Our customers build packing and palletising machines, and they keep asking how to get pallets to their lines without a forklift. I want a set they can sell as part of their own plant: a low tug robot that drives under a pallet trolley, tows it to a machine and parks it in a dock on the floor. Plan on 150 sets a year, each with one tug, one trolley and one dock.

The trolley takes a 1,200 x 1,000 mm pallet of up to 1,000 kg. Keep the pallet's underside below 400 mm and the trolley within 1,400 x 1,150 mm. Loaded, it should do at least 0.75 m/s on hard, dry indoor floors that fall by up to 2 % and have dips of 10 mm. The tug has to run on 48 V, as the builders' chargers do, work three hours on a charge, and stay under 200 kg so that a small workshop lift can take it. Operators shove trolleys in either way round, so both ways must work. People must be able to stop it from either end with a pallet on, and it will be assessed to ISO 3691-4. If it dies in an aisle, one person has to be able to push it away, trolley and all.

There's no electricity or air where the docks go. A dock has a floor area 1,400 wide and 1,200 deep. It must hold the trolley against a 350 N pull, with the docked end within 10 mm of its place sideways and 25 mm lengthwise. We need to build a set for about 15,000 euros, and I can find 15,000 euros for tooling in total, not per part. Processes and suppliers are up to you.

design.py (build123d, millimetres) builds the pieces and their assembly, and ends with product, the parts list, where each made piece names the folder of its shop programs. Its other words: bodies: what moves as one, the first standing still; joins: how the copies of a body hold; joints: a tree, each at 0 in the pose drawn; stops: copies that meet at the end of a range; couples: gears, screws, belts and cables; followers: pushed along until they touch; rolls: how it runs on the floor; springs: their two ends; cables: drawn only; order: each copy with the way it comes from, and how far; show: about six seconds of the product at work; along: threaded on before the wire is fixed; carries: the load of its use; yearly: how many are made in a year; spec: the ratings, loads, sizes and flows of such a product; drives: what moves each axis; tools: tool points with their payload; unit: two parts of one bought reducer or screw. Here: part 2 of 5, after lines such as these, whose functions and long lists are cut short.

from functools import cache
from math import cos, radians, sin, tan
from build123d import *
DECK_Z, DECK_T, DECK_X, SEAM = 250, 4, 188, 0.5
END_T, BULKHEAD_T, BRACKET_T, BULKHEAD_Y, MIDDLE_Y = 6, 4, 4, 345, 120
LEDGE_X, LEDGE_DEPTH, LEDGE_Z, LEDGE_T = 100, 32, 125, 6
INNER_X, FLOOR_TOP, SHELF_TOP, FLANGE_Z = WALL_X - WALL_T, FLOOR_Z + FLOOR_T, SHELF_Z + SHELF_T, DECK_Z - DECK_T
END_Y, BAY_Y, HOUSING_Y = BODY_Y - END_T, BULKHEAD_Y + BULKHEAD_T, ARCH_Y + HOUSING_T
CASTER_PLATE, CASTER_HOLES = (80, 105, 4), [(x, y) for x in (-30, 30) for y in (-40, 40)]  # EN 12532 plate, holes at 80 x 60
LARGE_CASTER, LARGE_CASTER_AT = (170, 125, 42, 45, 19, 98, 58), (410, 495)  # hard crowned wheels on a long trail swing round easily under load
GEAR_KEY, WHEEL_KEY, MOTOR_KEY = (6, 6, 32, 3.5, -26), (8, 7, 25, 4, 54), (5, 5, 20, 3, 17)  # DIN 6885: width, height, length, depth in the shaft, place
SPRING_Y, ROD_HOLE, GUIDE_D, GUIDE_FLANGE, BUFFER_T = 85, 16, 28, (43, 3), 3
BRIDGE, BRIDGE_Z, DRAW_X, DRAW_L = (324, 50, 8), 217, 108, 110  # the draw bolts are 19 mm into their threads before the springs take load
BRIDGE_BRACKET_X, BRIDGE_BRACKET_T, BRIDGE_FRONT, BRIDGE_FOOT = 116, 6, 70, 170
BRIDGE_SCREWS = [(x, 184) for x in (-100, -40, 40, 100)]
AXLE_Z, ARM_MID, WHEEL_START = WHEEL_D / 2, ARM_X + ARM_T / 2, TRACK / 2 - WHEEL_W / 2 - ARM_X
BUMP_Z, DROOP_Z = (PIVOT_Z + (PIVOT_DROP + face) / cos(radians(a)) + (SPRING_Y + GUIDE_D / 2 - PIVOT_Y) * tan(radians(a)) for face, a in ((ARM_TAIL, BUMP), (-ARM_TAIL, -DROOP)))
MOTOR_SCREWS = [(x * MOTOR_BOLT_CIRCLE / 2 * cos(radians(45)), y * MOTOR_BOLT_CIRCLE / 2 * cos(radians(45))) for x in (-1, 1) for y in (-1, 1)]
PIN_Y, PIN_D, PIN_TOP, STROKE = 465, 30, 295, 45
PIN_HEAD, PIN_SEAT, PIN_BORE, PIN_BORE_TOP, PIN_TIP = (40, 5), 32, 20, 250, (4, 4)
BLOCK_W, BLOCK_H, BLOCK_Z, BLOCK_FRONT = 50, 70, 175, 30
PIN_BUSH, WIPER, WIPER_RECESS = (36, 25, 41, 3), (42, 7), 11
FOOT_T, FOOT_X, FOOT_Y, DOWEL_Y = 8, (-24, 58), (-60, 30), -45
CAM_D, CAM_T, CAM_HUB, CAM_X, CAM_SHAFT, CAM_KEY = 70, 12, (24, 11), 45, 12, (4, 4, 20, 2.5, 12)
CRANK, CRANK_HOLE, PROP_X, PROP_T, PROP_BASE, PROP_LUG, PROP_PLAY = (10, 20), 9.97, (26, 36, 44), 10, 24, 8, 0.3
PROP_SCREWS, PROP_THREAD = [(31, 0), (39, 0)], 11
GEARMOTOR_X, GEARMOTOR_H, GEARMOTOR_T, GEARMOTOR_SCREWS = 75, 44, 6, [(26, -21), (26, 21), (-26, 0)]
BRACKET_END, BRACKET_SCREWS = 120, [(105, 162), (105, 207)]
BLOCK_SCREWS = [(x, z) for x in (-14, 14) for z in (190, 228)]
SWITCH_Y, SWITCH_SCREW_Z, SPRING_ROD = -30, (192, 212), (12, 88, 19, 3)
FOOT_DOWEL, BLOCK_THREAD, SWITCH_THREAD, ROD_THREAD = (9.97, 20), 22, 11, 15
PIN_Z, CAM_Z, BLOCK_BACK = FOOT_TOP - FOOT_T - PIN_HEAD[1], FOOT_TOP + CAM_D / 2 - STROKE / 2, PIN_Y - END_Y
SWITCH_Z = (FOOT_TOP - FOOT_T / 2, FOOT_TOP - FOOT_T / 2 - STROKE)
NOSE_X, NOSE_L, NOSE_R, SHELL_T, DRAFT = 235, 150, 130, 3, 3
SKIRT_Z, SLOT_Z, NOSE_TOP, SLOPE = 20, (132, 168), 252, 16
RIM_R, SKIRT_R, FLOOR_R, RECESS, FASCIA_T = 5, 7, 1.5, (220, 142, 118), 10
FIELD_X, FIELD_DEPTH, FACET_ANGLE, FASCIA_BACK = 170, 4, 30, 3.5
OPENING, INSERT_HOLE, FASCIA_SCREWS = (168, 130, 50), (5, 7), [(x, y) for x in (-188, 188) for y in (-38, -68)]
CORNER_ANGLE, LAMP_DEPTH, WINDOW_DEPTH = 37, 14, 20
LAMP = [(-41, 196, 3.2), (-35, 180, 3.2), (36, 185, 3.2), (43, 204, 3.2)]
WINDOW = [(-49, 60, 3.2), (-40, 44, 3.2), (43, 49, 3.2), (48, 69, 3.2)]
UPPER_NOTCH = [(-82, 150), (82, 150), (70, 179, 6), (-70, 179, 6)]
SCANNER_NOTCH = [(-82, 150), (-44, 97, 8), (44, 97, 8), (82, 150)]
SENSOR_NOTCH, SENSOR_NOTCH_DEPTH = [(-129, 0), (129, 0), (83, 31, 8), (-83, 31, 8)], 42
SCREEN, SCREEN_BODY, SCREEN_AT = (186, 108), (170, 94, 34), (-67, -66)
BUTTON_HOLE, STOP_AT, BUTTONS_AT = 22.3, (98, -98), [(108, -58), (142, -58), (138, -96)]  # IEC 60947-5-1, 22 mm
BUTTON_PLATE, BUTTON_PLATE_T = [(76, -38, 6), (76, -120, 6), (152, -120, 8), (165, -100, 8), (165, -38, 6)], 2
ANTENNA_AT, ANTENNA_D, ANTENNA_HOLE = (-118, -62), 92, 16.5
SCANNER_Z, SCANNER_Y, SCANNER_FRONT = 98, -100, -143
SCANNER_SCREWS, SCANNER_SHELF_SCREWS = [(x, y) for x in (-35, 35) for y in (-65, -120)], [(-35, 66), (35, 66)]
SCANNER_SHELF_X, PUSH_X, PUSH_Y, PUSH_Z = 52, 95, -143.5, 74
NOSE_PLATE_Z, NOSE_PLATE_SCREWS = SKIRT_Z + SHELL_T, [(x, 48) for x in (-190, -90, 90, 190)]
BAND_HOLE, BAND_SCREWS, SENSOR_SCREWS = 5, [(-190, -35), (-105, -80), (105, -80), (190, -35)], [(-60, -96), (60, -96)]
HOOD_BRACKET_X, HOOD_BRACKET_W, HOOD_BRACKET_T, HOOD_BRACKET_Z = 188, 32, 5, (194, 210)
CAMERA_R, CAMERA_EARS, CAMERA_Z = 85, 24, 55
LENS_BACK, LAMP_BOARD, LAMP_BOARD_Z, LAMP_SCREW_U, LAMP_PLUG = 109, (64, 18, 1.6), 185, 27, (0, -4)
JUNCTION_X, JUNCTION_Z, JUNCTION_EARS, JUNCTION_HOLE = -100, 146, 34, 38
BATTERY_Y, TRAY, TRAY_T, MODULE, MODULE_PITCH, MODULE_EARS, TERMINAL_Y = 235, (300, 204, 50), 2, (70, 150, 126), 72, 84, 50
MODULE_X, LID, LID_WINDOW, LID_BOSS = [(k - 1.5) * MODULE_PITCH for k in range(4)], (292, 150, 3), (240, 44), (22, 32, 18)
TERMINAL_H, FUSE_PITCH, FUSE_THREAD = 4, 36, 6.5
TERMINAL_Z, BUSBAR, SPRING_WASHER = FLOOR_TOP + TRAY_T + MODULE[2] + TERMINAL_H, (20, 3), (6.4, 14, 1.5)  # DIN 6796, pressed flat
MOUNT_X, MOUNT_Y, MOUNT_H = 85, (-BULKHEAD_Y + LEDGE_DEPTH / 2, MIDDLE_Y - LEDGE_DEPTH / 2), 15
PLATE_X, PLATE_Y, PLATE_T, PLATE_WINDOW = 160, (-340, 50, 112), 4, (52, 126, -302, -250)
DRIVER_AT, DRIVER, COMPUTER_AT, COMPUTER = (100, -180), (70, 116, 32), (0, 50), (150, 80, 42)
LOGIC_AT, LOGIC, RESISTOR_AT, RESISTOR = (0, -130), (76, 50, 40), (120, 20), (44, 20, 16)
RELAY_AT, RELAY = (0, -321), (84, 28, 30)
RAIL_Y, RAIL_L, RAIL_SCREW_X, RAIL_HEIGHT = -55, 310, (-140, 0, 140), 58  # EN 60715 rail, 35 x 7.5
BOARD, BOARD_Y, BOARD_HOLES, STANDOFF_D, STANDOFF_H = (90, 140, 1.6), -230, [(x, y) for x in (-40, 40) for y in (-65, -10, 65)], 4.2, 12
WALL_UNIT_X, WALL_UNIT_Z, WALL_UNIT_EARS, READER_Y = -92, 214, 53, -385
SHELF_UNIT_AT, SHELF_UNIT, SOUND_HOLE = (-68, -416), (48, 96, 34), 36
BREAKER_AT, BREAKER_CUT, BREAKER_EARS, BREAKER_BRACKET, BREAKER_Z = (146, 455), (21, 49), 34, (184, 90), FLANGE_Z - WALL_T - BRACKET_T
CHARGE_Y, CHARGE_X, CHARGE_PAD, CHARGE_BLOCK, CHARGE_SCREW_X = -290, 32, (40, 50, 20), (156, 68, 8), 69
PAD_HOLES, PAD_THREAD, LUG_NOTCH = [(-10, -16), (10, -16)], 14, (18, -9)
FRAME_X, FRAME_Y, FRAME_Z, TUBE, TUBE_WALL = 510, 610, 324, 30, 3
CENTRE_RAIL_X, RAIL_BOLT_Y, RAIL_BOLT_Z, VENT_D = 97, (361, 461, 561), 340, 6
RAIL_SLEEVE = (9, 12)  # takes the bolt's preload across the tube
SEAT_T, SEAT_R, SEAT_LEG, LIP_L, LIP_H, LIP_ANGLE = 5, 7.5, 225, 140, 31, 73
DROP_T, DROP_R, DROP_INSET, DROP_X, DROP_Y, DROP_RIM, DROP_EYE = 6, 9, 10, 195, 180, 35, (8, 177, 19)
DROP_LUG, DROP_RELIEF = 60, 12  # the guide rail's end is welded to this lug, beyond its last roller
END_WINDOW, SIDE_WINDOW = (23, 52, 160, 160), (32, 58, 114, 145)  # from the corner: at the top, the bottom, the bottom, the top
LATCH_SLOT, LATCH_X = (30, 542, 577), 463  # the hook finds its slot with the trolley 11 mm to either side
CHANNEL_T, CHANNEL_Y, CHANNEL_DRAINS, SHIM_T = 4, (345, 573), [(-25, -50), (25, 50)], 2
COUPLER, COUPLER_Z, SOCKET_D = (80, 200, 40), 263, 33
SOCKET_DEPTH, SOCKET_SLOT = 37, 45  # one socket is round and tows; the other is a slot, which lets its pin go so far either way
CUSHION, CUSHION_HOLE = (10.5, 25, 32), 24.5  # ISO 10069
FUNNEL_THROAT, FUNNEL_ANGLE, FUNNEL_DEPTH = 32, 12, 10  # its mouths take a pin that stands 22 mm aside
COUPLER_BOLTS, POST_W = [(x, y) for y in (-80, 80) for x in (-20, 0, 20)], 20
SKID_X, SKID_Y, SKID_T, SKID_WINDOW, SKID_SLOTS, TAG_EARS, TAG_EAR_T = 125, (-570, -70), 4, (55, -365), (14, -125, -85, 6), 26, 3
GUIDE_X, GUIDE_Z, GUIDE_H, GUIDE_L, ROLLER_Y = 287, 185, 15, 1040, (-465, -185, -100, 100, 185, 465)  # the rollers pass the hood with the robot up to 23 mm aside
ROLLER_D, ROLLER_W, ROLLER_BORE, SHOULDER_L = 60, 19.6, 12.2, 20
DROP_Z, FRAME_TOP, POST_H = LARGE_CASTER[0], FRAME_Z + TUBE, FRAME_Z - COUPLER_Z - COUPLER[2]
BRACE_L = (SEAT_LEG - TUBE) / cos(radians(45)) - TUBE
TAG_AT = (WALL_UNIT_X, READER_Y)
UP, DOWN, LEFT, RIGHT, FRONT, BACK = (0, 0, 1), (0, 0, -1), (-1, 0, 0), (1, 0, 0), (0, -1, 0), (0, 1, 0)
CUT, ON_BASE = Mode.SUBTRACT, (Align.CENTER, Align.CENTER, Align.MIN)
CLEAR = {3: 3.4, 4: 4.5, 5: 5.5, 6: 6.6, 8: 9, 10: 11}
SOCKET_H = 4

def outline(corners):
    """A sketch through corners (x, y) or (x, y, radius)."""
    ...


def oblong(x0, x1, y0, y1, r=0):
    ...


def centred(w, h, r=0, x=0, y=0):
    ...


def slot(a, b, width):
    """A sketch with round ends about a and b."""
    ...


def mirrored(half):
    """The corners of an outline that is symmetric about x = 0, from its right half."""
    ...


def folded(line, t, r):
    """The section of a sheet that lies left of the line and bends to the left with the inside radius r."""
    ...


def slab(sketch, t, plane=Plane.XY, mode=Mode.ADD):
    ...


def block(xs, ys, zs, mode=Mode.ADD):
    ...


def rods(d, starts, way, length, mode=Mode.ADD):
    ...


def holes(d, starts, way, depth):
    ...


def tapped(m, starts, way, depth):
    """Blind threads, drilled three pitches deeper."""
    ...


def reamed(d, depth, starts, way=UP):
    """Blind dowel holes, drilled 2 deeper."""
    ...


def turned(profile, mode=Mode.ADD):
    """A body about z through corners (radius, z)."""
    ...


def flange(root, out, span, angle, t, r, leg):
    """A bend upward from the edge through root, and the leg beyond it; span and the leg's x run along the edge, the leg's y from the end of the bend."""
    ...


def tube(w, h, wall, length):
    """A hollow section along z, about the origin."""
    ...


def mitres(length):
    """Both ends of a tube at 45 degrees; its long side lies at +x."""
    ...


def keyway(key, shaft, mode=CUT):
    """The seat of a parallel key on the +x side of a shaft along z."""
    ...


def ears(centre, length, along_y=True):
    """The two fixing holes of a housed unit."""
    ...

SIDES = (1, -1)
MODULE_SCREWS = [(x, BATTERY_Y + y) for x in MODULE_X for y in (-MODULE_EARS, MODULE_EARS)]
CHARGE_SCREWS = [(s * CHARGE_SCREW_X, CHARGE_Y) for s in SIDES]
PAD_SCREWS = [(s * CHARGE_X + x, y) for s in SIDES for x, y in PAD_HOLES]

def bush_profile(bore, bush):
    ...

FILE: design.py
def make_motor_stator():
    with BuildPart() as stator:
        slab(centred(60, 60, 4), 8, Plane.XY.offset(-8))
        turned([(0, 3), (24.98, 3), (24.98, -8), (30, -8), (30, -90), (0, -90)])
        turned([(0, 3), (7.05, 3), (7.05, -12), (18, -12), (18, -80), (7.05, -80), (7.05, -90), (0, -90)], CUT)
        block((28, 46), (-10, 10), (-80, -58))
        holes(CLEAR[5], MOTOR_SCREWS, DOWN, 8)
    return stator.part


def make_motor_rotor():
    with BuildPart() as rotor:
        turned([(0, 30), (6.5, 30), (6.99, 29.5), (6.99, -12.2), (17.5, -12.2), (17.5, -79.8), (6.99, -79.8), (6.99, -104), (22, -104), (22, -110), (4, -110), (4, -142), (0, -142)])
        keyway(MOTOR_KEY, 14)
    return rotor.part


def make_motor_brake():
    with BuildPart() as brake:
        turned([(7.5, -90), (29, -90), (29, -125), (4.5, -125), (4.5, -110.3), (23, -110.3), (23, -103.7), (7.5, -103.7)])
        block((20, 38), (8, 18), (-118, -100))
    return brake.part


def make_motor_encoder():
    with BuildPart() as encoder:
        turned([(4.1, -125), (25, -125), (25, -150, 3), (0, -150), (0, -143), (4.1, -143)])
        rods(12, [(10, 0, -150)], DOWN, 6)
    return encoder.part


RODS, DRAW_BOLTS, BRIDGE_TOP = [(s * ARM_MID, SPRING_Y) for s in SIDES], [(s * DRAW_X, SPRING_Y) for s in SIDES], BRIDGE_Z + BRIDGE[2]


def make_bridge_bracket():
    """It is screwed to the middle bulkhead before the springs go in, and comes off after them."""
    t = BRIDGE_BRACKET_T
    with BuildPart() as bracket:
        slab(folded([(MIDDLE_Y, BRIDGE_FOOT), (MIDDLE_Y, BRIDGE_Z), (BRIDGE_FRONT, BRIDGE_Z)], t, 8), 2 * BRIDGE_BRACKET_X, Plane.YZ.offset(-BRIDGE_BRACKET_X))
        holes(8, [(x, y, BRIDGE_Z) for x, y in DRAW_BOLTS], DOWN, t)
        holes(6, [(x, MIDDLE_Y, z) for x, z in BRIDGE_SCREWS], FRONT, t)
    return bracket.part


def make_spring_bridge():
    """Lies on the free springs; its two long bolts draw it down onto its bracket and, once the droop nuts are off, let it up until the springs are slack."""
    with BuildPart() as bridge:
        slab(centred(*BRIDGE[:2], 4, y=SPRING_Y), BRIDGE[2])
        holes(10, RODS, UP, BRIDGE[2])
        holes(CLEAR[8], DRAW_BOLTS, UP, BRIDGE[2])
    return bridge.part


GUIDE_LENGTH, GUIDE_BORE = BRIDGE_Z - BUMP_Z, 10.5
SPRING_GUIDE = [(GUIDE_D / 2, -GUIDE_LENGTH), (GUIDE_D / 2, -GUIDE_FLANGE[1]), (GUIDE_FLANGE[0] / 2, -GUIDE_FLANGE[1]), (GUIDE_FLANGE[0] / 2, 0)]


def make_spring_guide():
    """Guides the wheel spring and stops the arm on its way up."""
    with BuildPart() as guide:
        turned([(GUIDE_BORE / 2, -GUIDE_LENGTH), *SPRING_GUIDE, (GUIDE_BORE / 2, 0)])
    return guide.part


# ---- Tow pins: the spring raises the pin and the cam presses its foot down; at the top, the cam's crank props it
def pin_profile(stock=0.0):
    r, seat, top = PIN_D / 2 - 0.02 + stock, PIN_SEAT / 2 + 0.03 + stock, PIN_TOP - PIN_Z
    head, collar = PIN_HEAD[1], PIN_HEAD[1] + FOOT_T - 0.5
    return [(PIN_D / 2 - PIN_TIP[0], top), (r, top - PIN_TIP[1]), (r, collar), (seat - 0.5, collar), (seat, collar - 0.5), (seat, head), (PIN_HEAD[0] / 2, head), (PIN_HEAD[0] / 2, 0)]


def make_tow_pin():
    with BuildPart() as pin:
        turned([(0, PIN_TOP - PIN_Z), *pin_profile(), (0, 0)])
        holes(PIN_BORE, [(0, 0)], UP, PIN_BORE_TOP - PIN_Z)
    return pin.part


def make_pin_foot():
    with BuildPart() as foot:
        slab(outline([(FOOT_X[0], FOOT_Y[0], 4), (16, FOOT_Y[0], 4), (FOOT_X[1], -FOOT_Y[1], 4), (FOOT_X[1], FOOT_Y[1], 4), (FOOT_X[0], FOOT_Y[1], 4)]), FOOT_T)
        holes(PIN_SEAT, [(0, 0)], UP, FOOT_T)
        holes(10.5, [(0, DOWEL_Y)], UP, FOOT_T)
        holes(CLEAR[4], PROP_SCREWS, UP, FOOT_T)
    return foot.part


def make_pin_prop():
    """Stands on the foot. The crank passes under its lug at dead centre, and over it if the pin has missed its socket."""
    (back, post, tip), under = PROP_X, (CAM_D + CRANK[0]) / 2 + PROP_PLAY
    with BuildPart() as prop:
        slab(outline([(back, 0), (tip, 0), (tip, PROP_BASE, 1), (post, PROP_BASE, 1), (post, under, 1), (tip, under), (tip, under + PROP_LUG, 2), (back, under + PROP_LUG, 2)]), PROP_T, Plane.XZ.offset(-PROP_T / 2))
        tapped(4, PROP_SCREWS, UP, PROP_THREAD)
    return prop.part


BLOCK_TAPS = [(x, BLOCK_BACK, z - BLOCK_Z) for x, z in BLOCK_SCREWS]
SWITCH_TAPS = [(-BLOCK_W / 2, SWITCH_Y, z - BLOCK_Z) for z in SWITCH_SCREW_Z]


def make_guide_block():
    bore, recess = PIN_BUSH[0] / 2, WIPER[0] / 2
    with BuildPart() as guide:
        slab(oblong(-BLOCK_W / 2, BLOCK_W / 2, BLOCK_BACK, BLOCK_FRONT), BLOCK_H)
        turned([(0, 0), (bore + 0.5, 0), (bore, 0.5), (bore, BLOCK_H - WIPER_RECESS), (recess, BLOCK_H - WIPER_RECESS), (recess, BLOCK_H - 0.5), (recess + 0.5, BLOCK_H), (0, BLOCK_H)], CUT)
        reamed(*FOOT_DOWEL, [(0, DOWEL_Y)])
        tapped(8, BLOCK_TAPS, BACK, BLOCK_THREAD)
        tapped(5, SWITCH_TAPS, RIGHT, SWITCH_THREAD)
    return guide.part


def make_pin_bush():
    with BuildPart() as bush:
        turned(bush_profile(PIN_D, PIN_BUSH))
    return bush.part


def make_wiper():
    with BuildPart() as wiper:
        turned([(PIN_D / 2 + 2, 0), (WIPER[0] / 2 + 0.05, 0), (WIPER[0] / 2 + 0.05, 5), (PIN_D / 2 + 2, 5), (PIN_D / 2 + 0.8, WIPER[1]), (PIN_D / 2 - 0.25, WIPER[1]), (PIN_D / 2 + 0.5, 4)])
    return wiper.part


ROD_PROFILE = [(SPRING_ROD[0] / 2 - 2, SPRING_ROD[1]), (SPRING_ROD[0] / 2, SPRING_ROD[1] - 3), (SPRING_ROD[0] / 2, SPRING_ROD[3]), (SPRING_ROD[2] / 2, SPRING_ROD[3]), (SPRING_ROD[2] / 2, 0)]


def make_spring_rod():
    with BuildPart() as rod:
        turned([(0, SPRING_ROD[1]), *ROD_PROFILE, (0, 0)])
        tapped(6, [(0, 0)], UP, ROD_THREAD)
    return rod.part


CAM_SCREW_Z, CAM_KEY_TOP = CAM_T + CAM_HUB[1] / 2, CAM_SHAFT / 2 + CAM_KEY[1] - CAM_KEY[3]
CAM_KEYWAY, CAM_INSET = CAM_KEY_TOP + 0.3, CAM_X - GEARMOTOR_X


def make_cam():
    """An eccentric; its throw lies at +y and has the crank in its middle, and its set screw bears on the key."""
    with BuildPart() as cam:
        rods(CAM_D, [(0, STROKE / 2)], UP, CAM_T)
        rods(CAM_HUB[0], [(0, 0, CAM_T)], UP, CAM_HUB[1])
        holes(CAM_SHAFT, [(0, 0)], UP, CAM_T + CAM_HUB[1])
        holes(CRANK_HOLE, [(0, STROKE / 2)], UP, CAM_T)
        block((0, CAM_KEYWAY), (-CAM_KEY[0] / 2, CAM_KEY[0] / 2), (0, CAM_T + CAM_HUB[1]), CUT)
        holes(5, [(0, 0, CAM_SCREW_Z)], RIGHT, CAM_HUB[0] / 2)
    return cam.part


def make_gearmotor_case():
    with BuildPart() as case:
        slab(oblong(-34, 34, -34, 34, 8), GEARMOTOR_H)
        rods(22, [(0, 0)], DOWN, 3)
        rods(52, [(34, 8, 27)], RIGHT, 76)
        rods(10, [(0, 0, GEARMOTOR_H)], UP, SOCKET_H)
        turned([(0, -3), (6.05, -3), (6.05, 10), (22, 10), (22, 22), (6.05, 22), (6.05, 30), (0, 30)], CUT)
        holes(5, GEARMOTOR_SCREWS, UP, 10)
    return case.part


def make_gearmotor_shaft():
    reach = CAM_INSET + 0.5
    with BuildPart() as shaft:
        turned([(0, reach), (5.5, reach), (5.985, reach + 0.5), (5.985, 10.2), (21, 10.2), (21, 21.8), (5.985, 21.8), (5.985, 29), (0, 29)])
        keyway((*CAM_KEY[:4], CAM_KEY[4] + CAM_INSET), CAM_SHAFT)
    return shaft.part


def make_gearmotor_bracket():
    x, t, high = GEARMOTOR_X - GEARMOTOR_T, GEARMOTOR_T, 72
    with BuildPart() as bracket:
        slab(folded([(x, 40), (x, BLOCK_BACK), (BRACKET_END, BLOCK_BACK)], t, t), high, Plane.XY.offset(CAM_Z - high / 2))
        holes(22.3, [(x, 0, CAM_Z)], RIGHT, t)
        holes(CLEAR[5], [(x, y, CAM_Z + z) for y, z in GEARMOTOR_SCREWS], RIGHT, t)
        holes(8, [(u, BLOCK_BACK, z) for u, z in BRACKET_SCREWS], BACK, t)
    return bracket.part


def make_switch_plate():
    with BuildPart() as plate:
        slab(oblong(SWITCH_Y - 14, SWITCH_Y + 14, SWITCH_Z[1] - 12, SWITCH_SCREW_Z[1] + 10, 3), BRACKET_T)
        holes(CLEAR[5], [(SWITCH_Y, z) for z in SWITCH_SCREW_Z], UP, BRACKET_T)
        holes(8, [(SWITCH_Y, z) for z in SWITCH_Z], UP, BRACKET_T)
    return plate.part


def make_pin_switch():
    with BuildPart() as switch:
        turned([(0, 0), (4, 0), (4, 26), (3, 26), (3, 32), (0, 32)])
    return switch.part


# ---- Nose and tail
TOP = Plane((0, 0, NOSE_TOP), RIGHT, (0, -sin(radians(SLOPE)), cos(radians(SLOPE))))
FASCIA, FIELD_Z, NOSE = TOP.offset(-FASCIA_T), FASCIA_T - FIELD_DEPTH, (NOSE_X, NOSE_L, NOSE_R)


def corner(side):
    """The plane through the axis of a rounded corner; z looks out through it."""
    a = radians(CORNER_ANGLE) * side
    return Plane((side * (NOSE_X - NOSE_R), NOSE_R - NOSE_L, 0), (cos(a), sin(a), 0), (sin(a), -cos(a), 0))


def handed(corners, side):
    return outline([(side * c[0], *c[1:]) for c in corners])


def plan(half, length, r, inset=0.0, back=0.0):
    return outline(mirrored([(half - inset, back), (half - inset, inset - length, r - inset)]))


def tapered(sizes, neutral, levels, angle, inset, back):
    """A nose's plan between two levels over the plane neutral, where it has its sizes; it narrows upward by the angle."""
    with BuildPart() as body:
        slab(plan(*sizes, inset, back), levels[1] - levels[0], neutral.offset(levels[0]))
        draft(min(body.faces(), key=lambda face: neutral.to_local_coords(face.center()).Y), neutral, angle)
    return body.part


def rim_of(part, plane, back):
    """The edges of the face in that plane, but for the one at the open back."""
    face = max((f for f in part.faces().filter_by(GeomType.PLANE) if abs(plane.to_local_coords(f.center()).Z) < 1e-3), key=lambda f: f.area)
    return [e for e in face.edges() if e.center().Y < back - 2]


@cache
def hood_body(inset=0.0, past=0.0):
    """The solid under the upper shell's outside, or inset under it; past lengthens it at the open back and bottom."""
    top, floor = TOP.offset(-inset), FASCIA.offset(-inset)
    with BuildPart() as hood:
        add(tapered(NOSE, Plane.XY.offset(SLOT_Z[1]), (-past, 100), DRAFT, inset, past - SEAM))
        split(bisect_by=top, keep=Keep.BOTTOM)
        fillet(rim_of(hood.part, top, past), RIM_R - inset)
        add(tapered(RECESS, FASCIA, (-inset, 15), -DRAFT, -inset, 60), mode=CUT)
        rim = [e for e in rim_of(hood.part, top, past) if abs(TOP.to_local_coords(e @ 0.5).X) < 1 and TOP.to_local_coords(e @ 0.5).Y > -RECESS[1] - 5
               or abs(e.center().X) > 1 and (Vector(abs((p := TOP.to_local_coords(e @ 0.5)).X), min(p.Y, RECESS[2] - RECESS[1])) - Vector(RECESS[0] - RECESS[2], RECESS[2] - RECESS[1])).length < RECESS[2] + inset + 1.2]
        fillet(rim, 4 - inset)
        fillet(rim_of(hood.part, floor, past), FLOOR_R + inset)
    return hood.part


@cache
def band_body(inset=0.0, past=0.0):
    """The same for the lower band, which is open at the back and top."""
    with BuildPart() as band:
        add(tapered(NOSE, Plane.XY.offset(SLOT_Z[0]), (SKIRT_Z + inset - SLOT_Z[0], past), -DRAFT, inset, past - SEAM))
        fillet(rim_of(band.part, Plane.XY.offset(SKIRT_Z + inset), past), SKIRT_R - inset)
    return band.part


def make_upper_shell():
    with BuildPart() as shell:
        add(hood_body())
        add(hood_body(SHELL_T, 5), mode=CUT)
        slab(plan(*OPENING, back=20), 10, FASCIA.offset(-8), CUT)
        holes(CLEAR[5], [tuple(FASCIA.from_local_coords((x, y, 1))) for x, y in FASCIA_SCREWS], tuple(-FASCIA.z_dir), SHELL_T + 2)
        slab(outline(UPPER_NOTCH), 12, Plane.XZ.offset(NOSE_L - 10), CUT)
        for side in SIDES:
            slab(handed(LAMP, side), LAMP_DEPTH, corner(side).offset(NOSE_R - LAMP_DEPTH), CUT)
    return shell.part


def make_lower_band():
    with BuildPart() as band:
        add(band_body())
        add(band_body(SHELL_T, 5), mode=CUT)
        slab(outline(SCANNER_NOTCH), 12, Plane.XZ.offset(NOSE_L - 10), CUT)
        slab(outline(SENSOR_NOTCH), SENSOR_NOTCH_DEPTH, Plane.XZ.offset(NOSE_L - SENSOR_NOTCH_DEPTH), CUT)
        holes(BAND_HOLE, [(x, y, SKIRT_Z) for x, y in BAND_SCREWS], UP, SHELL_T)
        for side in SIDES:
            slab(handed(WINDOW, side), WINDOW_DEPTH, corner(side).offset(NOSE_R - WINDOW_DEPTH), CUT)
    return band.part


def make_shell_cheek():
    """Closes the upper shell's back beside the body's bevel."""
    wall, top = NOSE_X - SHELL_T - 0.1, NOSE_TOP - (FASCIA_T + SHELL_T) / cos(radians(SLOPE)) - 1
    with BuildPart() as cheek:
        slab(outline([(206, SLOT_Z[1]), (wall, SLOT_Z[1]), (wall - (top - SLOT_Z[1]) * tan(radians(DRAFT)), top), (206, top)]), SHELL_T)
    return cheek.part


def pane(opening, side, rim, back, body):
    """What fills an opening in a corner flush, with a rim behind the wall to glue it by."""
    with BuildPart() as plug:
        with BuildSketch() as shape:
            add(handed(opening, side))
            offset(amount=-0.3)
        slab(shape.sketch, NOSE_R - back + 2, corner(side).offset(back), Mode.ADD)
        add(body(), mode=Mode.INTERSECT)
    with BuildPart() as piece:
        slab(handed(rim, side), NOSE_R - back, corner(side).offset(back))
        add(body(SHELL_T + 0.1, 5), mode=Mode.INTERSECT)
        add(plug.part)
    return piece.part


def make_lamp_lens(side):
    """From its flat back, which carries the lamp board."""
    with BuildPart() as lens:
        add(corner(side).offset(LENS_BACK).to_local_coords(pane(LAMP, side, [(-45, 174, 2), (46, 174, 2), (46, 200, 2), (-45, 196.5, 2)], LENS_BACK, hood_body)))
        slab(centred(2 * LAMP_SCREW_U - 9, LAMP_BOARD[1] - 2, 2, y=LAMP_BOARD_Z), 5, mode=CUT)
        holes(2.3, [(s * LAMP_SCREW_U, LAMP_BOARD_Z) for s in SIDES], UP, 10)
    return lens.part


def make_camera_window(side):
    with BuildPart() as window:
        add(pane(WINDOW, side, [(-52, 39, 3), (52, 43, 3), (52, 73, 3), (-52, 65, 3)], NOSE_R - 28, band_body))
        add(band_body(SHELL_T + 2, 8), mode=CUT)
    return window.part


def make_lamp_board():
    with BuildPart() as board:
        slab(centred(*LAMP_BOARD[:2], 1), LAMP_BOARD[2])
        holes(3.2, [(s * LAMP_SCREW_U, 0) for s in SIDES], UP, LAMP_BOARD[2])
    return board.part


def fascia_outline():
    return plan(*RECESS, FLOOR_R, -FASCIA_BACK)


def fascia():
    slab(fascia_outline(), FASCIA_T)
    slab(outline(mirrored([(FIELD_X, FIELD_Z), (FIELD_X + FIELD_DEPTH / tan(radians(FACET_ANGLE)), FASCIA_T)])), NOSE_L, Plane.XZ, CUT)
    holes(INSERT_HOLE[0], FASCIA_SCREWS, UP, INSERT_HOLE[1])
    holes(BUTTON_HOLE, [STOP_AT, *BUTTONS_AT], UP, FASCIA_T)


def screen_opening():
    return centred(SCREEN_BODY[0] + 1, SCREEN_BODY[1] + 1, 4, *SCREEN_AT)


def make_nose_fascia():
    with BuildPart() as panel:
        fascia()
        slab(screen_opening(), FASCIA_T, mode=CUT)
    return panel.part


def make_tail_fascia():
    with BuildPart() as panel:
        fascia()
        holes(ANTENNA_HOLE, [ANTENNA_AT], UP, FASCIA_T)
    return panel.part


def make_button_plate():
    with BuildPart() as plate:
        slab(outline(BUTTON_PLATE), BUTTON_PLATE_T)
        holes(BUTTON_HOLE, [STOP_AT, *BUTTONS_AT], UP, BUTTON_PLATE_T)
    return plate.part


UNDER_SHELL = FASCIA.offset(-SHELL_T)


def make_hood_bracket():
    """Carries the upper shell and the fascia from the end plate."""
    tip, t = UNDER_SHELL.from_local_coords((0, -78)), HOOD_BRACKET_T
    knee = (0, tip.Z - tip.Y * tan(radians(SLOPE)))
    with BuildPart() as bracket:
        slab(folded([(0, HOOD_BRACKET_Z[0] - 9), knee, (tip.Y, tip.Z)], t, 1.5 * t), HOOD_BRACKET_W, Plane.YZ.offset(-HOOD_BRACKET_W / 2))
        holes(5, [(0, 0, z) for z in HOOD_BRACKET_Z], FRONT, t)
        holes(CLEAR[4], [tuple(UNDER_SHELL.from_local_coords((0, y))) for _, y in FASCIA_SCREWS[:2]], tuple(-TOP.z_dir), t)
    return bracket.part


CAMERA_SCREWS = [tuple(corner(side).from_local_coords((s * CAMERA_EARS, 0, CAMERA_R)))[:2] for side in SIDES for s in SIDES]


def make_nose_plate():
    t, half = BRACKET_T, NOSE_X - 16
    with BuildPart() as plate:
        slab(plan(*NOSE, 16, -2 * t), t)
        slab(oblong(-100, 100, -NOSE_L - 20, SENSOR_NOTCH_DEPTH - NOSE_L + 2, 4), t, mode=CUT)
        flange((0, -2 * t, 0), BACK, (-half, half), 90, t, t, outline(mirrored([(half, 0), (half, 26, 4)])))
        holes(CLEAR[6], [(x, 0, z - NOSE_PLATE_Z) for x, z in NOSE_PLATE_SCREWS], FRONT, t)
        holes(4, BAND_SCREWS, UP, t)
        holes(3, SENSOR_SCREWS + CAMERA_SCREWS, UP, t)
    return plate.part


def make_scanner_shelf():
    """Its front lip backs the lower band where the dock's lever presses."""
    t, foot = BRACKET_T, SCANNER_SHELF_SCREWS[0][1] - 8
    with BuildPart() as shelf:
        slab(folded([(0, foot), (0, SCANNER_Z), (PUSH_Y, SCANNER_Z), (PUSH_Y, PUSH_Z)], t, t), 2 * PUSH_X, Plane.YZ.offset(-PUSH_X))
        slab(outline(mirrored([(SCANNER_SHELF_X, 0), (SCANNER_SHELF_X, -70, 10), (PUSH_X, -125, 10), (PUSH_X, PUSH_Y)])), SCANNER_Z, mode=Mode.INTERSECT)
        holes(CLEAR[6], [(x, 0, z) for x, z in SCANNER_SHELF_SCREWS], FRONT, t)
        holes(CLEAR[5], [(x, y, SCANNER_Z) for x, y in SCANNER_SCREWS], DOWN, t)
    return shelf.part


def make_scanner():
    with BuildPart() as scanner:
        slab(outline(mirrored([(53, 59, 4), (53, -22, 10), (30, SCANNER_FRONT - SCANNER_Y, 10)])), 34)
        turned([(0, 34), (34, 34), (42, 68), (43, 68), (43, 80, 3), (0, 80)])
        slab(oblong(-28, 28, 30, 59, 4), 76)
        rods(12, [(-53, 40, 16)], LEFT, 8)
        holes(5, [(x, y - SCANNER_Y) for x, y in SCANNER_SCREWS], UP, 10)
    return scanner.part


def make_scanner_display():
    with BuildPart() as display:
        slab(oblong(-17, 17, 9, 30, 2), 1.5, Plane.XZ.offset(SCANNER_Y - SCANNER_FRONT))
    return display.part


def make_tape_sensor():
    foot = NOSE_PLATE_Z + BRACKET_T
    with BuildPart() as sensor:
        slab(oblong(-90, 90, SCANNER_FRONT + 3, -109, 3), 24, Plane.XY.offset(NOSE_PLATE_Z + 0.5))
        block((-70, 70), (-109, -89), (foot, foot + 3))
        rods(10, [(0, -109, foot + 12)], BACK, 8)
        holes(CLEAR[3], [(x, y, foot) for x, y in SENSOR_SCREWS], UP, 3)
    return sensor.part


def make_camera():
    lens = CAMERA_Z - NOSE_PLATE_Z - BRACKET_T
    with BuildPart() as camera:
        slab(centred(2 * CAMERA_EARS + 12, 14, 3), 3)
        slab(centred(32, 34, 3), lens + 15)
        rods(16, [(0, -17, lens)], FRONT, 12)
        rods(10, [(0, 17, lens)], BACK, 6)
        holes(CLEAR[3], [(s * CAMERA_EARS, 0) for s in SIDES], UP, 3)
    return camera.part


def make_screen():
    with BuildPart() as screen:
        slab(centred(*SCREEN, 4), 2.5)
        slab(centred(SCREEN[0] - 16, SCREEN[1] - 14, 1), 1, Plane.XY.offset(1.5), CUT)
        slab(centred(*SCREEN_BODY[:2], 4), SCREEN_BODY[2], Plane.XY.offset(-SCREEN_BODY[2]))
        rods(12, [(-33, 5, -SCREEN_BODY[2])], DOWN, 4)
    return screen.part


def make_screen_glass():
    with BuildPart() as glass:
        slab(centred(SCREEN[0] - 16, SCREEN[1] - 14, 1), 0.8, Plane.XY.offset(1.5))
    return glass.part


def make_screen_clamp():
    with BuildPart() as clamp:
        block((SCREEN_BODY[0] / 2, SCREEN_BODY[0] / 2 + 7), (-14, 14), (-FIELD_Z - 12, -FIELD_Z))
    return clamp.part


BUTTON_STEM = [(11, 0), (11, -16), (10, -16), (10, -34), (0, -34)]


@cache
def make_button():
    with BuildPart() as button:
        turned([(0, 3), (10, 3), (10, 6), (14, 6, 1.5), (14, 0), *BUTTON_STEM])
    return button.part


@cache
def make_button_cap():
    with BuildPart() as cap:
        turned([(0, 3), (10, 3), (10, 8, 2), (0, 8)])
    return cap.part


def make_stop_button():
    with BuildPart() as button:
        turned([(0, 10), (15, 10), (18, 4), (18, 0), *BUTTON_STEM])
    return button.part


def make_stop_head():
    with BuildPart() as head:
        turned([(0, 10), (10, 10), (10, 18), (17, 20), (17, 31, 6), (0, 32)])
    return head.part


def make_key_switch():
    """Main switch and brake release, which share one key."""
    with BuildPart() as switch:
        turned([(0, 8), (10, 8), (10, 6), (14, 6, 1.5), (14, 0), *BUTTON_STEM])
        block((-1, 1), (-4, 4), (2, 8), CUT)
    return switch.part


def make_charge_socket():
    """With its cap on."""
    with BuildPart() as inlet:
        turned([(0, 10), (12, 10, 2), (12, 3), (14, 3), (14, 0), *BUTTON_STEM])
    return inlet.part


def make_antenna():
    with BuildPart() as antenna:
        turned([(0, 20), (ANTENNA_D / 2 - 6, 18, 10), (ANTENNA_D / 2, 0), (8, 0), (8, -18), (0, -18)])
    return antenna.part


def make_junction_box():
    """The one plug of a nose: the leads of its parts end on it, and their trunks leave through the end plate."""
    with BuildPart() as box:
        slab(centred(2 * JUNCTION_EARS + 12, 16, 3), 3)
        slab(centred(50, 92, 4), 22)
        rods(JUNCTION_HOLE - 1, [(0, 0)], DOWN, END_T + 4)
        holes(CLEAR[4], [(s * JUNCTION_EARS, 0) for s in SIDES], UP, 3)
    return box.part


# ---- Battery and electrics
def make_battery_tray():
    t, (w, d, h) = TRAY_T, TRAY
    x, y = w / 2 - 2 * t, d / 2 - 2 * t
    with BuildPart() as tray:
        slab(centred(2 * x, 2 * y), t)
        for out, half in ((BACK, x), (FRONT, x), (RIGHT, y), (LEFT, y)):
            flange((out[0] * x, out[1] * y, 0), out, (2 - half, half - 2), 90, t, t, outline(mirrored([(half - 2, 0), (half - 2, h - 2 * t, 4)])))
        holes(CLEAR[6], [(u, v - BATTERY_Y) for u, v in MODULE_SCREWS], UP, t)
    return tray.part


LID_BOSSES = [(x * LID_BOSS[0], y * LID_BOSS[1], MODULE[2] + LID_BOSS[2]) for x in SIDES for y in SIDES]
LID_SCREWS, LID_Z = [(x * (MODULE_X[-1] + LID_BOSS[0]), BATTERY_Y + y * LID_BOSS[1]) for x in SIDES for y in SIDES], FLOOR_TOP + TRAY_T + MODULE[2] + LID_BOSS[2]

def make_battery_module():
    """Its plus terminal is the one at +y; every second module stands turned, so that the busbars join plus to minus."""
    w, d, h = MODULE
    with BuildPart() as module:
        slab(centred(w, d, 5), h - 5, Plane.XY.offset(5))
        for s in SIDES:
            slab(centred(w - 20, 36, 4, y=s * (MODULE_EARS - 9)), 8)
        rods(18, [(0, s * TERMINAL_Y, h) for s in SIDES], UP, TERMINAL_H)
        rods(8, [(0, 0, h)], UP, 4)
        rods(10, LID_BOSSES, DOWN, LID_BOSS[2])
        holes(4, LID_BOSSES, DOWN, 10)
        holes(6, [(0, s * TERMINAL_Y, h + TERMINAL_H) for s in SIDES], DOWN, 12)
        holes(CLEAR[6], [(0, s * MODULE_EARS) for s in SIDES], UP, 8)
    return module.part


def make_battery_lid():
    """Covers the terminals, busbars and fuse; the insulated leads rise through its window."""
    with BuildPart() as lid:
        slab(centred(*LID[:2], 6, y=BATTERY_Y), LID[2])
        slab(centred(*LID_WINDOW, 6, y=BATTERY_Y), LID[2], mode=CUT)
        holes(CLEAR[4], LID_SCREWS, UP, LID[2])
    return lid.part


def make_busbar():
    with BuildPart() as bar:
        slab(centred(MODULE_PITCH + BUSBAR[0], BUSBAR[0], 4), BUSBAR[1])
        holes(CLEAR[6], [(s * MODULE_PITCH / 2, 0) for s in SIDES], UP, BUSBAR[1])
    return bar.part


FUSE_POST = (-FUSE_PITCH, 0, BUSBAR[1])


def make_pack_fuse():
    """Sits on the battery's plus terminal, outside the cells that the monitor senses; its insulated post takes the plus lead."""
    w, t = BUSBAR
    with BuildPart() as fuse:
        slab(oblong(-FUSE_PITCH - w / 2, w / 2, -w / 2, w / 2, 4), t)
        block((-FUSE_PITCH - w / 2, -w / 2), (-w / 2, w / 2), (-TERMINAL_H, 0))
        block((w / 2 - FUSE_PITCH, -w / 2), (-w / 2, w / 2), (t, 3 * t))
        holes(CLEAR[6], [(0, 0)], UP, t)
        holes(6, [FUSE_POST], DOWN, FUSE_THREAD)
    return fuse.part


LUG_REACH = 24


def make_cable_lug():
    with BuildPart() as lug:
        slab(oblong(-6.5, 6.5, -6.5, 13, 3), BUSBAR[1])
        rods(8, [(0, 10, 4.2)], BACK, LUG_REACH - 10)
        holes(6.4, [(0, 0)], UP, BUSBAR[1])
    return lug.part


CHARGE_HOLES = PAD_SCREWS + [(x, 0) for x, _ in CHARGE_SCREWS]


def charge_block_outline():
    (w, d, _), (notch, root) = CHARGE_BLOCK, LUG_NOTCH
    left, right = CHARGE_X - notch / 2, CHARGE_X + notch / 2
    return outline(mirrored([(w / 2, -d / 2, 6), (w / 2, d / 2, 6), (right, d / 2, 2), (right, root, 4), (left, root, 4), (left, d / 2, 2)]))


def make_charge_block():
    """Its notches let each lug lie on the bare copper of its pad."""
    with BuildPart() as insulator:
        slab(charge_block_outline(), CHARGE_BLOCK[2])
        holes(CLEAR[6], CHARGE_HOLES, UP, CHARGE_BLOCK[2])
    return insulator.part


PAD_TAPS = [(x, y, CHARGE_PAD[2]) for x, y in [*PAD_HOLES, (0, 0)]]


def make_charge_pad():
    """For the sprung contacts of a floor charging station, which belongs to the site."""
    with BuildPart() as pad:
        slab(centred(*CHARGE_PAD[:2]), CHARGE_PAD[2])
        tapped(6, PAD_TAPS, DOWN, PAD_THREAD)
    return pad.part


MOUNTS = [(s * MOUNT_X, y) for y in MOUNT_Y for s in SIDES]
STANDOFFS = [(x, BOARD_Y + y) for x, y in BOARD_HOLES]
UNIT_SCREWS = [p for centre, size in (*[((s * DRIVER_AT[0], DRIVER_AT[1]), DRIVER) for s in SIDES], (COMPUTER_AT, COMPUTER), (LOGIC_AT, LOGIC), (RESISTOR_AT, RESISTOR), (RELAY_AT, RELAY)) for p in ears(centre, size[0], False)]
RAIL_SCREWS = [(x, RAIL_Y) for x in RAIL_SCREW_X]


def make_electronics_plate():
    front, step, back = PLATE_Y
    with BuildPart() as plate:
        slab(outline(mirrored([(PLATE_X, front, 6), (PLATE_X, step, 6), (LEDGE_X, step, 6), (LEDGE_X, back, 6)])), PLATE_T)
        for s in SIDES:
            slab(oblong(s * PLATE_WINDOW[0], s * PLATE_WINDOW[1], *PLATE_WINDOW[2:], 12), PLATE_T, mode=CUT)
        holes(CLEAR[6], MOUNTS, UP, PLATE_T)
        holes(STANDOFF_D, STANDOFFS, UP, PLATE_T)
        holes(4, UNIT_SCREWS + RAIL_SCREWS, UP, PLATE_T)
    return plate.part


def make_rubber_mount():
    with BuildPart() as mount:
        turned([(0, -LEDGE_T), (3, -LEDGE_T), (3, 0), (10, 0), (10, MOUNT_H), (3, MOUNT_H), (3, MOUNT_H - 8), (0, MOUNT_H - 8)])
    return mount.part


def make_control_board():
    with BuildPart() as board:
        slab(centred(*BOARD[:2], 2), BOARD[2])
        holes(3.2, BOARD_HOLES, UP, BOARD[2])
    return board.part


DRIVER_SOCKETS = dict(plus=(18, 44), minus=(-18, 44), stop=(18, 14), bus=(-18, -10), logic=(0, 28), speed=(18, -14), brake=(0, -40))
COMPUTER_SOCKETS = dict(supply=(-10, -28), bus=(20, -28), front=(-62, -28), radio=(-62, -4), reader=(-40, -16), safety=(-36, -30))
RADIO_SOCKETS = dict(computer=(-14, 30), trunk=(14, -10), antenna=(-14, -10))
LOGIC_SOCKETS, RESISTOR_SOCKETS = dict(line=(24, -8), load=(6, 10)), dict(first=(12, 0), second=(-12, 0))
RELAY_SOCKETS = dict(left_brake=(34, -5), left_driver=(21, 5), supply=(7, -5), stop=(-7, -5), right_driver=(-21, 5), right_brake=(-34, -5))
FUSE_SOCKETS = dict(plus=(24, 34), minus=(24, 16), drives=(-22, 30), left=(4, -34), right=(-12, -18), board=(-26, -34), converter=(-6, 12), safety=(4, 36),
                    logic=(-11, -34), rail=(-26, -4), left_logic=(24, -34), right_logic=(8, -16))
CONTACTOR_SOCKETS = dict(line=(0, 30), load=(0, -30), second=(-12, -20), coil=(10, 2), before=(-12, 18), behind=(13, -18))
CONVERTER_SOCKETS = dict(line=(0, 12), load=(0, 34))
SAFETY_SOCKETS = dict(supply=(36, 36), first=(36, 12), second=(36, -6), left=(20, -20), right=(-18, -34), front=(-36, -20), rear=(-36, 20),
                      pins=(36, -36), link=(2, -36), computer=(0, 34), left_speed=(8, -4), right_speed=(-14, -4))


def housed(size, sockets, along_y=True, fins=0):
    """A case on two ears, with its sockets on top."""
    w, d, h = size
    fixing = ears((0, 0), d if along_y else w, along_y)
    slab(centred(w, d, 4), h)
    slab(centred(*((20, d + 28) if along_y else (w + 28, 20)), 3), 2)
    holes(CLEAR[4], fixing, UP, 2)
    for k in range(fins):
        block((-w / 2, w / 2), (d / 2 - 8 - 6 * k, d / 2 - 5 - 6 * k), (h - 8, h), CUT)
    if sockets:
        rods(11, [(x, y, h) for x, y in sockets.values()], UP, SOCKET_H)


def make_servo_driver():
    with BuildPart() as driver:
        housed(DRIVER, DRIVER_SOCKETS, along_y=False)
        block((-34, 34), (-DRIVER[1] / 2 - SOCKET_H, -DRIVER[1] / 2), (12, 28))
    return driver.part


def make_computer():
    with BuildPart() as computer:
        housed(COMPUTER, COMPUTER_SOCKETS, along_y=False, fins=5)
    return computer.part


def make_logic_converter():
    with BuildPart() as converter:
        housed(LOGIC, LOGIC_SOCKETS, along_y=False)
    return converter.part


def make_precharge_resistor():
    with BuildPart() as resistor:
        housed(RESISTOR, RESISTOR_SOCKETS, along_y=False)
    return resistor.part


def make_release_relay():
    """Changes both brakes over from their drivers to the service supply."""
    with BuildPart() as relay:
        housed(RELAY, RELAY_SOCKETS, along_y=False)
    return relay.part


def make_radio():
    with BuildPart() as radio:
        housed(SHELF_UNIT, RADIO_SOCKETS)
    return radio.part


def make_sounder():
    with BuildPart() as sounder:
        housed(SHELF_UNIT, dict(lead=(-14, -30)))
        holes(SOUND_HOLE, [(0, 0)], UP, 6)
    return sounder.part


def make_din_rail():
    with BuildPart() as rail:
        slab(outline(mirrored([(13.5, 0), (13.5, 6.5), (17.5, 6.5), (17.5, 7.5), (12.5, 7.5), (12.5, 1)])), RAIL_L, Plane.YZ.offset(-RAIL_L / 2))
        holes(CLEAR[4], [(x, 0) for x in RAIL_SCREW_X], UP, 1)
    return rail.part


def on_rail(width, sockets):
    """A case that clips over the rail's lips."""
    half = [(17.55, 7.5), (17.55, 6.45), (16.9, 6.45), (17.9, 4), (45, 4), (45, RAIL_HEIGHT - SOCKET_H, 3)]
    slab(outline(mirrored(half)), width, Plane.YZ.offset(-width / 2))
    rods(10, [(x, y, RAIL_HEIGHT - SOCKET_H) for x, y in sockets.values()], UP, SOCKET_H)


def make_fuse_block():
    with BuildPart() as fuses:
        on_rail(70, FUSE_SOCKETS)
    return fuses.part


def make_contactor():
    with BuildPart() as contactor:
        on_rail(44, CONTACTOR_SOCKETS)
    return contactor.part


def make_converter():
    with BuildPart() as converter:
        on_rail(34, CONVERTER_SOCKETS)
    return converter.part


def make_safety_controller():
    with BuildPart() as controller:
        on_rail(96, SAFETY_SOCKETS)
    return controller.part


def on_wall(width, depth):
    """A case on a bulkhead: y points away from it."""
    block((-width / 2, width / 2), (0, depth), (-26, 26))
    block((-WALL_UNIT_EARS - 7, WALL_UNIT_EARS + 7), (0, 2), (-8, 8))
    holes(CLEAR[4], [(s * WALL_UNIT_EARS, 0, 0) for s in SIDES], BACK, 2)


def make_rfid_reader():
    with BuildPart() as reader:
        on_wall(66, 68)
        rods(50, [(0, -READER_Y - BAY_Y, 26)], UP, DECK_Z - WALL_UNIT_Z - 26)
        rods(10, [(33, 50, -14)], RIGHT, SOCKET_H)
    return reader.part


MONITOR_DEPTH = 30
MONITOR_SOCKETS = dict(plus=(-4, 0), out=(-33, 12), back=(-33, -12), minus=(33, 14), charge=(16, 14), charged=(16, -8), cells=(33, -14), service=(-4, 16), release=(-18, 0), socket=(-4, -16))


def make_battery_monitor():
    with BuildPart() as monitor:
        on_wall(88, MONITOR_DEPTH)
        rods(11, [(x, MONITOR_DEPTH, z) for x, z in MONITOR_SOCKETS.values()], BACK, SOCKET_H)
    return monitor.part


SOCKET_RELAY, SOCKET_RELAY_IN, SOCKET_RELAY_OUT = (66, 30), (-33, 22, 6), (0, 30, -16)


def make_socket_relay():
    """Fuses and switches the tail's charging socket, apart from the floor pads."""
    with BuildPart() as relay:
        on_wall(*SOCKET_RELAY)
        rods(11, [SOCKET_RELAY_IN], LEFT, SOCKET_H)
        rods(11, [SOCKET_RELAY_OUT], BACK, SOCKET_H)
    return relay.part


def make_main_breaker():
    with BuildPart() as breaker:
        block((-11, 11), (-BREAKER_EARS - 6, BREAKER_EARS + 6), (-52, 0))
        slab(centred(BREAKER_CUT[0] - 3, BREAKER_CUT[1] - 3, 2), DECK_Z - BREAKER_Z - 0.5)
        rods(10, [(11, s * 20, -42) for s in SIDES], RIGHT, SOCKET_H)
        holes(4, [(0, s * BREAKER_EARS) for s in SIDES], DOWN, 8)
    return breaker.part


# ---- Trolley: a welded frame of tubes, seats and drop brackets
def frame_tube(length):
    tube(TUBE, TUBE, TUBE_WALL, length + 2 * TUBE)
    mitres(length)
    holes(VENT_D, [(0, -TUBE / 2, 0)], BACK, TUBE_WALL)  # vent for welding


def make_side_tube():
    with BuildPart() as side:
        frame_tube(2 * FRAME_Y - TUBE)
    return side.part


def make_end_tube():
    with BuildPart() as end:
        frame_tube(2 * FRAME_X - TUBE)
    return end.part


def make_corner_brace():
    with BuildPart() as brace:
        frame_tube(BRACE_L)
    return brace.part


TAG_SCREWS = [(TAG_AT[0], TAG_AT[1] + s * TAG_EARS) for s in SIDES]
RAIL_HOLES = [(-TUBE / 2, RAIL_BOLT_Z - FRAME_Z - TUBE / 2, s * y) for s in SIDES for y in RAIL_BOLT_Y]


def make_centre_rail():
    with BuildPart() as rail:
        tube(TUBE, TUBE, TUBE_WALL, 2 * (FRAME_Y - TUBE))
        holes(RAIL_SLEEVE[1], RAIL_HOLES, RIGHT, TUBE)
        holes(3, [(-x - CENTRE_RAIL_X, -TUBE / 2, y) for x, y in TAG_SCREWS], BACK, TUBE_WALL)  # for the rear tag
    return rail.part


GUIDE_HOLES = [(0, -GUIDE_H / 2, y) for y in ROLLER_Y]


def make_guide_rail():
    with BuildPart() as rail:
        slab(centred(TUBE, GUIDE_H), GUIDE_L, Plane.XY.offset(-GUIDE_L / 2))
        holes(10, GUIDE_HOLES, BACK, GUIDE_H)
    return rail.part


def make_corner_seat():
    """From the frame's outer corner; its lips flare to lead the pallet in."""
    t = SEAT_T
    s = (t + SEAT_R) * tan(radians(LIP_ANGLE / 2))
    lip = [(-LIP_L, 0), (-s, 0), (-3.5, 3), (5.7, LIP_H), (-LIP_L, LIP_H, 8)]
    with BuildPart() as seat:
        slab(outline([(-s, -s), (-SEAT_LEG, -s), (-SEAT_LEG, -TUBE), (-TUBE, -SEAT_LEG), (-s, -SEAT_LEG)]), t)
        flange((0, -s, 0), BACK, (-LIP_L, -s), LIP_ANGLE, t, SEAT_R, outline(lip))
        flange((-s, 0, 0), RIGHT, (s, LIP_L), LIP_ANGLE, t, SEAT_R, handed(lip, -1))
    return seat.part


DROP_CORNER = (FRAME_X - DROP_INSET, FRAME_Y - DROP_INSET)
DROP_BOLTS = [(LARGE_CASTER_AT[0] + x - DROP_CORNER[0], LARGE_CASTER_AT[1] + y - DROP_CORNER[1]) for x, y in CASTER_HOLES]


def make_drop_bracket(side=1):
    """From its outer corner: a tray with two windowed walls up to the frame, and a low rim and a lug that carry the guide rail."""
    t, r = DROP_T, DROP_R
    s, near = t + r, t + 0.5
    top, sill = FRAME_Z - DROP_Z - s, DROP_RIM - s
    window = lambda w: [(w[3], top), (w[2], sill, 8), (w[1], sill, 8), (w[0], top)]
    rail, roller = DROP_CORNER[0] - GUIDE_X - TUBE / 2, ROLLER_Y[-1] + ROLLER_D / 2 - DROP_CORNER[1]
    lug = (roller, roller + DROP_LUG)
    with BuildPart() as bracket:
        slab(outline([(-s, -s), (-DROP_X, -s), (s - rail, lug[1]), (s - rail, s - DROP_Y), (-s, s - DROP_Y)]), t)
        holes(DROP_RELIEF, [(s - rail, lug[1] + DROP_RELIEF / 2)], UP, t)
        flange((0, -s, 0), BACK, (-DROP_X, -s), 90, t, r, handed([(s, 0), (DROP_X, 0), (DROP_X, top), *window(END_WINDOW), (near, top), (near, 6)], -1))
        flange((-s, 0, 0), RIGHT, (s, DROP_Y - s), 90, t, r, outline([(s, 0), (DROP_Y - s, 0), (DROP_Y - near, 6), (DROP_Y - near, top), *window(SIDE_WINDOW), (near, top), (near, 6)]))
        flange((0, s - DROP_Y, 0), FRONT, (s, rail - s), 90, t, r, outline([(s, 0), (rail, 0), (rail, sill), (near, sill), (near, 6)]))
        flange((s - rail, 0, 0), LEFT, lug, 90, t, r, oblong(*lug, 0, sill))
        holes(CLEAR[8], DROP_BOLTS, UP, t)
        holes(DROP_EYE[0], [(-DROP_EYE[1], 0, FRAME_Z - DROP_Z - DROP_EYE[2])], FRONT, t)
        x = LATCH_X - DROP_CORNER[0]
        slab(oblong(x - LATCH_SLOT[0] / 2, x + LATCH_SLOT[0] / 2, LATCH_SLOT[1] - DROP_CORNER[1], LATCH_SLOT[2] - DROP_CORNER[1], 3), t, mode=CUT)
        if side < 0:
            mirror(about=Plane.YZ, mode=Mode.REPLACE)
    return bracket.part


CHANNEL_X = CENTRE_RAIL_X - TUBE / 2 - SHIM_T
CHANNEL_HOLES = [(-CHANNEL_X, y, RAIL_BOLT_Z - FRAME_Z) for y in RAIL_BOLT_Y]


def make_coupling_channel():
    t = CHANNEL_T
    with BuildPart() as channel:
        slab(folded([(-CHANNEL_X, TUBE), (-CHANNEL_X, 0), (CHANNEL_X, 0), (CHANNEL_X, TUBE)], t, t), CHANNEL_Y[1] - CHANNEL_Y[0], Plane.XZ.offset(-CHANNEL_Y[1]))
        holes(CLEAR[8], CHANNEL_HOLES, RIGHT, 2 * CHANNEL_X)
        holes(CLEAR[8], [(x, PIN_Y + y) for x, y in COUPLER_BOLTS], UP, t)
        holes(6, [(x, PIN_Y + y) for x, y in CHANNEL_DRAINS], UP, t)
    return channel.part


def make_channel_shim():
    """Drops over the bolts between channel and rail; it is cut from 1 to 3 mm sheet, to suit the welded frame."""
    bottom, r = FRAME_Z + 2 * CHANNEL_T, CLEAR[8] / 2
    with BuildPart() as shim:
        slab(oblong(*CHANNEL_Y, bottom, FRAME_TOP, 2), SHIM_T, Plane.XY.offset(-SHIM_T / 2))
        for y in RAIL_BOLT_Y:
            slab(slot((y, bottom - r), (y, RAIL_BOLT_Z), 2 * r), SHIM_T, Plane.XY.offset(-SHIM_T / 2), CUT)
    return shim.part


POST_HOLES = [(x, 0) for x, _ in COUPLER_BOLTS[:3]]


def make_coupler_post():
    with BuildPart() as post:
        slab(centred(COUPLER[0], POST_W), POST_H)
        holes(CLEAR[8], POST_HOLES, UP, POST_H)
    return post.part


def funnel_outline():
    reach = COUPLER[1] / 2 + 25
    mouth = FUNNEL_THROAT / 2 + reach * tan(radians(FUNNEL_ANGLE))
    return outline(mirrored([(mouth, -reach, 10), (FUNNEL_THROAT / 2, 0), (mouth, reach, 10)]))


def socket_outline(travel):
    with BuildSketch() as sketch:
        if travel:
            SlotCenterToCenter(2 * travel, SOCKET_D, rotation=90)
        else:
            Circle(SOCKET_D / 2)
    return sketch.sketch


def make_coupler(travel=0):
    """The pin rises into a funnel, and the robot's drive steers the trolley by it until it springs into the socket; the cushion in the socket's roof then holds the robot's end down."""
    with BuildPart() as coupler:
        slab(centred(*COUPLER[:2]), COUPLER[2])
        slab(funnel_outline(), FUNNEL_DEPTH, mode=CUT)
        slab(socket_outline(travel), SOCKET_DEPTH, mode=CUT)
        holes(CUSHION_HOLE, [(0, 0)], UP, COUPLER[2])
        holes(8, COUPLER_BOLTS, UP, COUPLER[2])
    return coupler.part


def make_skid_plate():
    with BuildPart() as plate:
        slab(outline(mirrored([(SKID_WINDOW[0], SKID_WINDOW[1], 12), (SKID_WINDOW[0], SKID_Y[0], 4), (SKID_X, SKID_Y[0], 4), (SKID_X, SKID_Y[1], 8)])), SKID_T)
        holes(3, TAG_SCREWS, UP, SKID_T)
        for s in SIDES:
            slab(slot(*[(s * SKID_SLOTS[0], y) for y in SKID_SLOTS[1:3]], SKID_SLOTS[3]), SKID_T, mode=CUT)
    return plate.part


def make_rfid_tag():
    with BuildPart() as tag:
        slab(slot((0, -TAG_EARS), (0, TAG_EARS), 16), TAG_EAR_T)
        rods(36, [(0, 0)], UP, 10)
        holes(CLEAR[3], [(0, s * TAG_EARS) for s in SIDES], UP, TAG_EAR_T)
    return tag.part


def roller_profile(d):
    return [(9.5, 0), (9.5, 1), (d / 2 - 2, 1), (d / 2, 3), (d / 2, ROLLER_W - 2), (d / 2 - 2, ROLLER_W)]


def make_roller(d):
    with BuildPart() as roller:
        turned([(ROLLER_BORE / 2, 0), *roller_profile(d), (ROLLER_BORE / 2, ROLLER_W)])
    return roller.part
